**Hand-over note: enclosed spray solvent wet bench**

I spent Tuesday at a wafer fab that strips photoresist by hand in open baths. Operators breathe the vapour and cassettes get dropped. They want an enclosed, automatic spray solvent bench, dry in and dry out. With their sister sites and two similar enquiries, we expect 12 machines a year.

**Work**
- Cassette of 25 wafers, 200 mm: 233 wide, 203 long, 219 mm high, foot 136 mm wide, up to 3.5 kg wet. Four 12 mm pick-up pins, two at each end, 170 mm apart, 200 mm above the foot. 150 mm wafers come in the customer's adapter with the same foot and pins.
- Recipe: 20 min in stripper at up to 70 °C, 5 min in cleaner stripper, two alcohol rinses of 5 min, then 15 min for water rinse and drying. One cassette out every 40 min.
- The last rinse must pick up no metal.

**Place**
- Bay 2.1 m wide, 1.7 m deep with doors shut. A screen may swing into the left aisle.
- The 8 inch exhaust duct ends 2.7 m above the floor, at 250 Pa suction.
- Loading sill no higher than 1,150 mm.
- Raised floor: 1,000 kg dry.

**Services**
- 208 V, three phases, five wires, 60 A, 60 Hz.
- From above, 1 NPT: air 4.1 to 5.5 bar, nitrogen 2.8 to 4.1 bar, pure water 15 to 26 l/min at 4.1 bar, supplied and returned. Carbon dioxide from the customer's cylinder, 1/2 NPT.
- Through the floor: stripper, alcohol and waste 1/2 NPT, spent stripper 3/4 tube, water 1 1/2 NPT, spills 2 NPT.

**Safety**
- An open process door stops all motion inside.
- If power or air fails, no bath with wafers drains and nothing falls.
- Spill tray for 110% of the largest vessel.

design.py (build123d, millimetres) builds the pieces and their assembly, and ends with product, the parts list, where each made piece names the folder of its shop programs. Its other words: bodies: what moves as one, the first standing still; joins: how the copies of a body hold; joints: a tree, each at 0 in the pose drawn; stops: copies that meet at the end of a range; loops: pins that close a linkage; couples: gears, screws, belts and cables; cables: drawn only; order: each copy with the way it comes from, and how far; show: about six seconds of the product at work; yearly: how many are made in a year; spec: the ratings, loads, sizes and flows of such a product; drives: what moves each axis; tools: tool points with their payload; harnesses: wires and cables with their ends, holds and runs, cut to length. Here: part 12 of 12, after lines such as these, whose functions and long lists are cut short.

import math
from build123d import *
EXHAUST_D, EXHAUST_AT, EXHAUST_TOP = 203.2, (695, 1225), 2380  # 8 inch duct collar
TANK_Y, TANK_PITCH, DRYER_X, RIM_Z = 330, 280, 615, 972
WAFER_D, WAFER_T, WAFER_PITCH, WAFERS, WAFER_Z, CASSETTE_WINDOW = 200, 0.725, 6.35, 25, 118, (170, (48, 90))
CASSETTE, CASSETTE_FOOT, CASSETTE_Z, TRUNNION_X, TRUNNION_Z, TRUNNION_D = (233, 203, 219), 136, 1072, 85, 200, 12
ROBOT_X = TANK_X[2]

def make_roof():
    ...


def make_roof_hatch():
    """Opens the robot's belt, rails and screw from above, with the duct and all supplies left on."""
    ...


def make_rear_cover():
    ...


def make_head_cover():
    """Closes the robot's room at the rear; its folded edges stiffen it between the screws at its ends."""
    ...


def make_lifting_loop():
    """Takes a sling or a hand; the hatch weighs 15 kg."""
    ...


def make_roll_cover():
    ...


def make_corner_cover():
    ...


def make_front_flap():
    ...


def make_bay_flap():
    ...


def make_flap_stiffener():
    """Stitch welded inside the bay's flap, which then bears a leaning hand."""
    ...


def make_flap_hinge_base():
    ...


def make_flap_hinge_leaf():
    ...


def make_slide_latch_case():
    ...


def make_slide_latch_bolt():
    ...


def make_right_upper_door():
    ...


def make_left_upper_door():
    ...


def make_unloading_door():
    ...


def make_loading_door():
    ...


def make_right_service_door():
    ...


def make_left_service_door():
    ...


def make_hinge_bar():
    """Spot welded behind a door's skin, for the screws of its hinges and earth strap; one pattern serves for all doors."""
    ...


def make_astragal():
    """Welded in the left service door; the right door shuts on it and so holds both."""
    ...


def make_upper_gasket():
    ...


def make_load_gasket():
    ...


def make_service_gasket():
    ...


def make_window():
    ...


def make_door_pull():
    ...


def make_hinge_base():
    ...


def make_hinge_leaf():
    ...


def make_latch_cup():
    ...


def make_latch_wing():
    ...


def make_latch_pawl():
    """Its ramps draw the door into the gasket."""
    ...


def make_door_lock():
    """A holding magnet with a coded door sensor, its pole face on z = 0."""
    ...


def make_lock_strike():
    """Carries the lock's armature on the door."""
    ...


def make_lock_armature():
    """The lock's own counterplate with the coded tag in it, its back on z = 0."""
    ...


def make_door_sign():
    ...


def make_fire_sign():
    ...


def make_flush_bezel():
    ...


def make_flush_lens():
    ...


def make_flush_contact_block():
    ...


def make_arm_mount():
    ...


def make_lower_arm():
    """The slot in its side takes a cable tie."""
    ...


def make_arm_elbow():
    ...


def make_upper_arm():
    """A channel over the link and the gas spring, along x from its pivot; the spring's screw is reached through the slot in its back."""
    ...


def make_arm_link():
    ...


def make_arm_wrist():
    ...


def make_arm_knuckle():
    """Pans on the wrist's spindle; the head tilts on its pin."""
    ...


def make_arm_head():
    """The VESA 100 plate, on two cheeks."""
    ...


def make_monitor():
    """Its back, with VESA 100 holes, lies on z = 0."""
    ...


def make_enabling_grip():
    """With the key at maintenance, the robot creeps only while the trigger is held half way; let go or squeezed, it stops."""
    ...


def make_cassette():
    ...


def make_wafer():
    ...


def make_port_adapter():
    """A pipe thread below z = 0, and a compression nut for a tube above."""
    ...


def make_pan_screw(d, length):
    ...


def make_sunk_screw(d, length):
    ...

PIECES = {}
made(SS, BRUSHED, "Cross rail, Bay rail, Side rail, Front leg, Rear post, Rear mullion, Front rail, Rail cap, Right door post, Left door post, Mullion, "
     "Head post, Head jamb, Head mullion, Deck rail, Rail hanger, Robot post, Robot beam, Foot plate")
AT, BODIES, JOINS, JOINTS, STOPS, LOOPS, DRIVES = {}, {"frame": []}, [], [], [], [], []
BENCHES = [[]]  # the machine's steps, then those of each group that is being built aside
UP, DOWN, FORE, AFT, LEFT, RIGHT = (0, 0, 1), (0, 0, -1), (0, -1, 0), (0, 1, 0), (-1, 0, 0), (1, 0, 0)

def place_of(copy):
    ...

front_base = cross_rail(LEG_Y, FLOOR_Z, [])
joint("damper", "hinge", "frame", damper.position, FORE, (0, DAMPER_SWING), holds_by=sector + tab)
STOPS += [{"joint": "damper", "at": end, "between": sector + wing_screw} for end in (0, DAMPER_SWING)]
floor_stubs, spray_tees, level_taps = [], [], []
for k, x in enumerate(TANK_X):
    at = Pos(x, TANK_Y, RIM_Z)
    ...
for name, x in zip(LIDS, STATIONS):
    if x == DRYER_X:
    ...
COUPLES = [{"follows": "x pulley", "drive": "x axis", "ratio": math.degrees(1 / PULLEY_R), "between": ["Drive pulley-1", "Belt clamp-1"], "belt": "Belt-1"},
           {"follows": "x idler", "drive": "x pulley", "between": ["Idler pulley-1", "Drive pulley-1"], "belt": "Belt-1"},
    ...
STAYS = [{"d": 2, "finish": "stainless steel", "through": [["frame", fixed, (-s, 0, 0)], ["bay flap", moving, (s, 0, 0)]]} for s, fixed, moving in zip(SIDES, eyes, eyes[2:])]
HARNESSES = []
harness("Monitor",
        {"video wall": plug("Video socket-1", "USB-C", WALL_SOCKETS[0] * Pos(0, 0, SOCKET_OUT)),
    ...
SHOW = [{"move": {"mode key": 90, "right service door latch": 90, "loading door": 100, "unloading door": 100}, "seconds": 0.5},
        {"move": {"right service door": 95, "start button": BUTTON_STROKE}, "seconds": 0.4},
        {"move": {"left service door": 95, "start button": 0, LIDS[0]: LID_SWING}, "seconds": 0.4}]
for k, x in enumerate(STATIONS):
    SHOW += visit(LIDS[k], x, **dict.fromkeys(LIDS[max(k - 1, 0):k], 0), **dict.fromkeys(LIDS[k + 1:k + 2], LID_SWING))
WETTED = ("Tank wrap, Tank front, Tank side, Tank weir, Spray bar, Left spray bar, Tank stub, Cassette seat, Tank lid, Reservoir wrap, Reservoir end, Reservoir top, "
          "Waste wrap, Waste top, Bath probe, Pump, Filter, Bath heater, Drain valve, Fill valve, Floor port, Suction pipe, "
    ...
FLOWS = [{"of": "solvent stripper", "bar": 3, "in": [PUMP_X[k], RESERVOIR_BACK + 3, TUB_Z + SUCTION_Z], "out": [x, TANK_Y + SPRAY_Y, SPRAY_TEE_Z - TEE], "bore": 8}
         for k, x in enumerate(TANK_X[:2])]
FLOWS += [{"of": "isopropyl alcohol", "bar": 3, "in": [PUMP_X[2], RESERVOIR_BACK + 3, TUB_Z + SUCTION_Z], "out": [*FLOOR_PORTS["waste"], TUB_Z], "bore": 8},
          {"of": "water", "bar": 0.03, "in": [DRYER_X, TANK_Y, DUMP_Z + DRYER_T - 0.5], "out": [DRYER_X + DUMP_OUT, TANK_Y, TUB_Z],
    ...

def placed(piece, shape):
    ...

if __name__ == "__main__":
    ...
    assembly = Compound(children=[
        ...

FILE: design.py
        *placed("Start bezel", make_flush_bezel()),  # Start bezel

        *placed("Start lens", make_flush_lens()),  # Start lens
        *placed("Start contact block", make_flush_contact_block()),  # Start contact block
        *placed("Roll cover", make_roll_cover()),  # Roll cover
        *placed("Corner cover", make_corner_cover()),  # Corner cover
        *placed("Sunk screw M3x6", make_sunk_screw(3, 6)),  # Sunk screw M3x6
        *placed("Fire sign", make_fire_sign()),  # Fire sign
        *placed("Roof", make_roof()),  # Roof
        *placed("Roof hatch", make_roof_hatch()),  # Roof hatch
        *placed("Lifting loop", make_lifting_loop()),  # Lifting loop
        *placed("Port adapter", make_port_adapter()),  # Port adapter
        *placed("Rear cover", make_rear_cover()),  # Rear cover
        *placed("Head cover", make_head_cover()),  # Head cover
        *placed("Cassette", make_cassette()),  # Cassette
        *placed("Wafer", make_wafer()),  # Wafer
        *placed("Front flap", make_front_flap()),  # Front flap
        *placed("Flap hinge base", make_flap_hinge_base()),  # Flap hinge base
        *placed("Flap hinge leaf", make_flap_hinge_leaf()),  # Flap hinge leaf
        *placed("Slide latch case", make_slide_latch_case()),  # Slide latch case
        *placed("Slide latch bolt", make_slide_latch_bolt()),  # Slide latch bolt
        *placed("Bay flap", make_bay_flap()),  # Bay flap
        *placed("Flap stiffener", make_flap_stiffener()),  # Flap stiffener
        *placed("Upper gasket", make_upper_gasket()),  # Upper gasket
        *placed("Load gasket", make_load_gasket()),  # Load gasket
        *placed("Service gasket", make_service_gasket()),  # Service gasket
        *placed("Pan screw M5x6", make_pan_screw(5, 6)),  # Pan screw M5x6
        *placed("Door lock", make_door_lock()),  # Door lock
        *placed("Lock armature", make_lock_armature()),  # Lock armature
        *placed("Enabling grip", make_enabling_grip()),  # Enabling grip
        *placed("Left upper door", make_left_upper_door()),  # Left upper door
        *placed("Hinge bar", make_hinge_bar()),  # Hinge bar
        *placed("Door sign", make_door_sign()),  # Door sign
        *placed("Hinge leaf", make_hinge_leaf()),  # Hinge leaf
        *placed("Hinge base", make_hinge_base()),  # Hinge base
        *placed("Sunk screw M5x16", make_sunk_screw(5, 16)),  # Sunk screw M5x16
        *placed("Latch cup", make_latch_cup()),  # Latch cup
        *placed("Latch wing", make_latch_wing()),  # Latch wing
        *placed("Latch pawl", make_latch_pawl()),  # Latch pawl
        *placed("Right upper door", make_right_upper_door()),  # Right upper door
        *placed("Loading door", make_loading_door()),  # Loading door
        *placed("Lock strike", make_lock_strike()),  # Lock strike
        *placed("Window", make_window()),  # Window
        *placed("Door pull", make_door_pull()),  # Door pull
        *placed("Unloading door", make_unloading_door()),  # Unloading door
        *placed("Left service door", make_left_service_door()),  # Left service door
        *placed("Astragal", make_astragal()),  # Astragal
        *placed("Right service door", make_right_service_door()),  # Right service door
        *placed("Arm mount", make_arm_mount()),  # Arm mount
        *placed("Lower arm", make_lower_arm()),  # Lower arm
        *placed("Arm elbow", make_arm_elbow()),  # Arm elbow
        *placed("Upper arm", make_upper_arm()),  # Upper arm
        *placed("Arm link", make_arm_link()),  # Arm link
        *placed("Arm wrist", make_arm_wrist()),  # Arm wrist
        *placed("Arm knuckle", make_arm_knuckle()),  # Arm knuckle
        *placed("Arm head", make_arm_head()),  # Arm head
        *placed("Monitor", make_monitor()),  # Monitor
    ])

product = {
    "name": "Spray solvent wet bench",
    "yearly": 12,
    "pieces": PIECES,
    "bodies": BODIES,
    "joins": JOINS,
    "joints": JOINTS,
    "stops": STOPS,
    "loops": LOOPS,
    "couples": COUPLES,
    "drives": DRIVES,
    "tools": [{"on": "Fork yoke-1", "at": [ROBOT_X, TANK_Y, CASSETTE_Z + TRUNNION_Z], "payload_kg": 4}],
    "order": BENCHES[0],
    "harnesses": HARNESSES,
    "cables": STAYS,
    "show": SHOW,
    "spec": {"grams": 780000,
             "size": [None, None, EXHAUST_TOP], "volts": 208, "watts": 9500, "bar": 5.5, "wafer": WAFER_D, "range_c": [20, 80],
             "meets": ["solvent stripper", "isopropyl alcohol", "DI water", "nitrogen"],
             "wetted": [f"{piece}-{k + 1}" for piece in WETTED for k in range(len(AT[piece]))] + level_taps,
             "flows": FLOWS,
             "hot": {f"{piece}-{k}": degrees for piece, degrees in (("Bath heater", 80), ("Heater", 100)) for k in (1, 2)},  # as their thermostats are set
             "mates": [["Wafer-1", "wafer 200"], ["Cassette-1", "wafer slots 200", list(place_of("Wafer-1").position), list(AFT)],
                       ["Arm head-1", "VESA 100"], ["Tub valve-1", "2 NPT"], ["Roof port-3", "1 NPT"], ["Water outlet-1", "1 1/2 NPT"], ["Floor port-1", "1/2 NPT"]]},
}
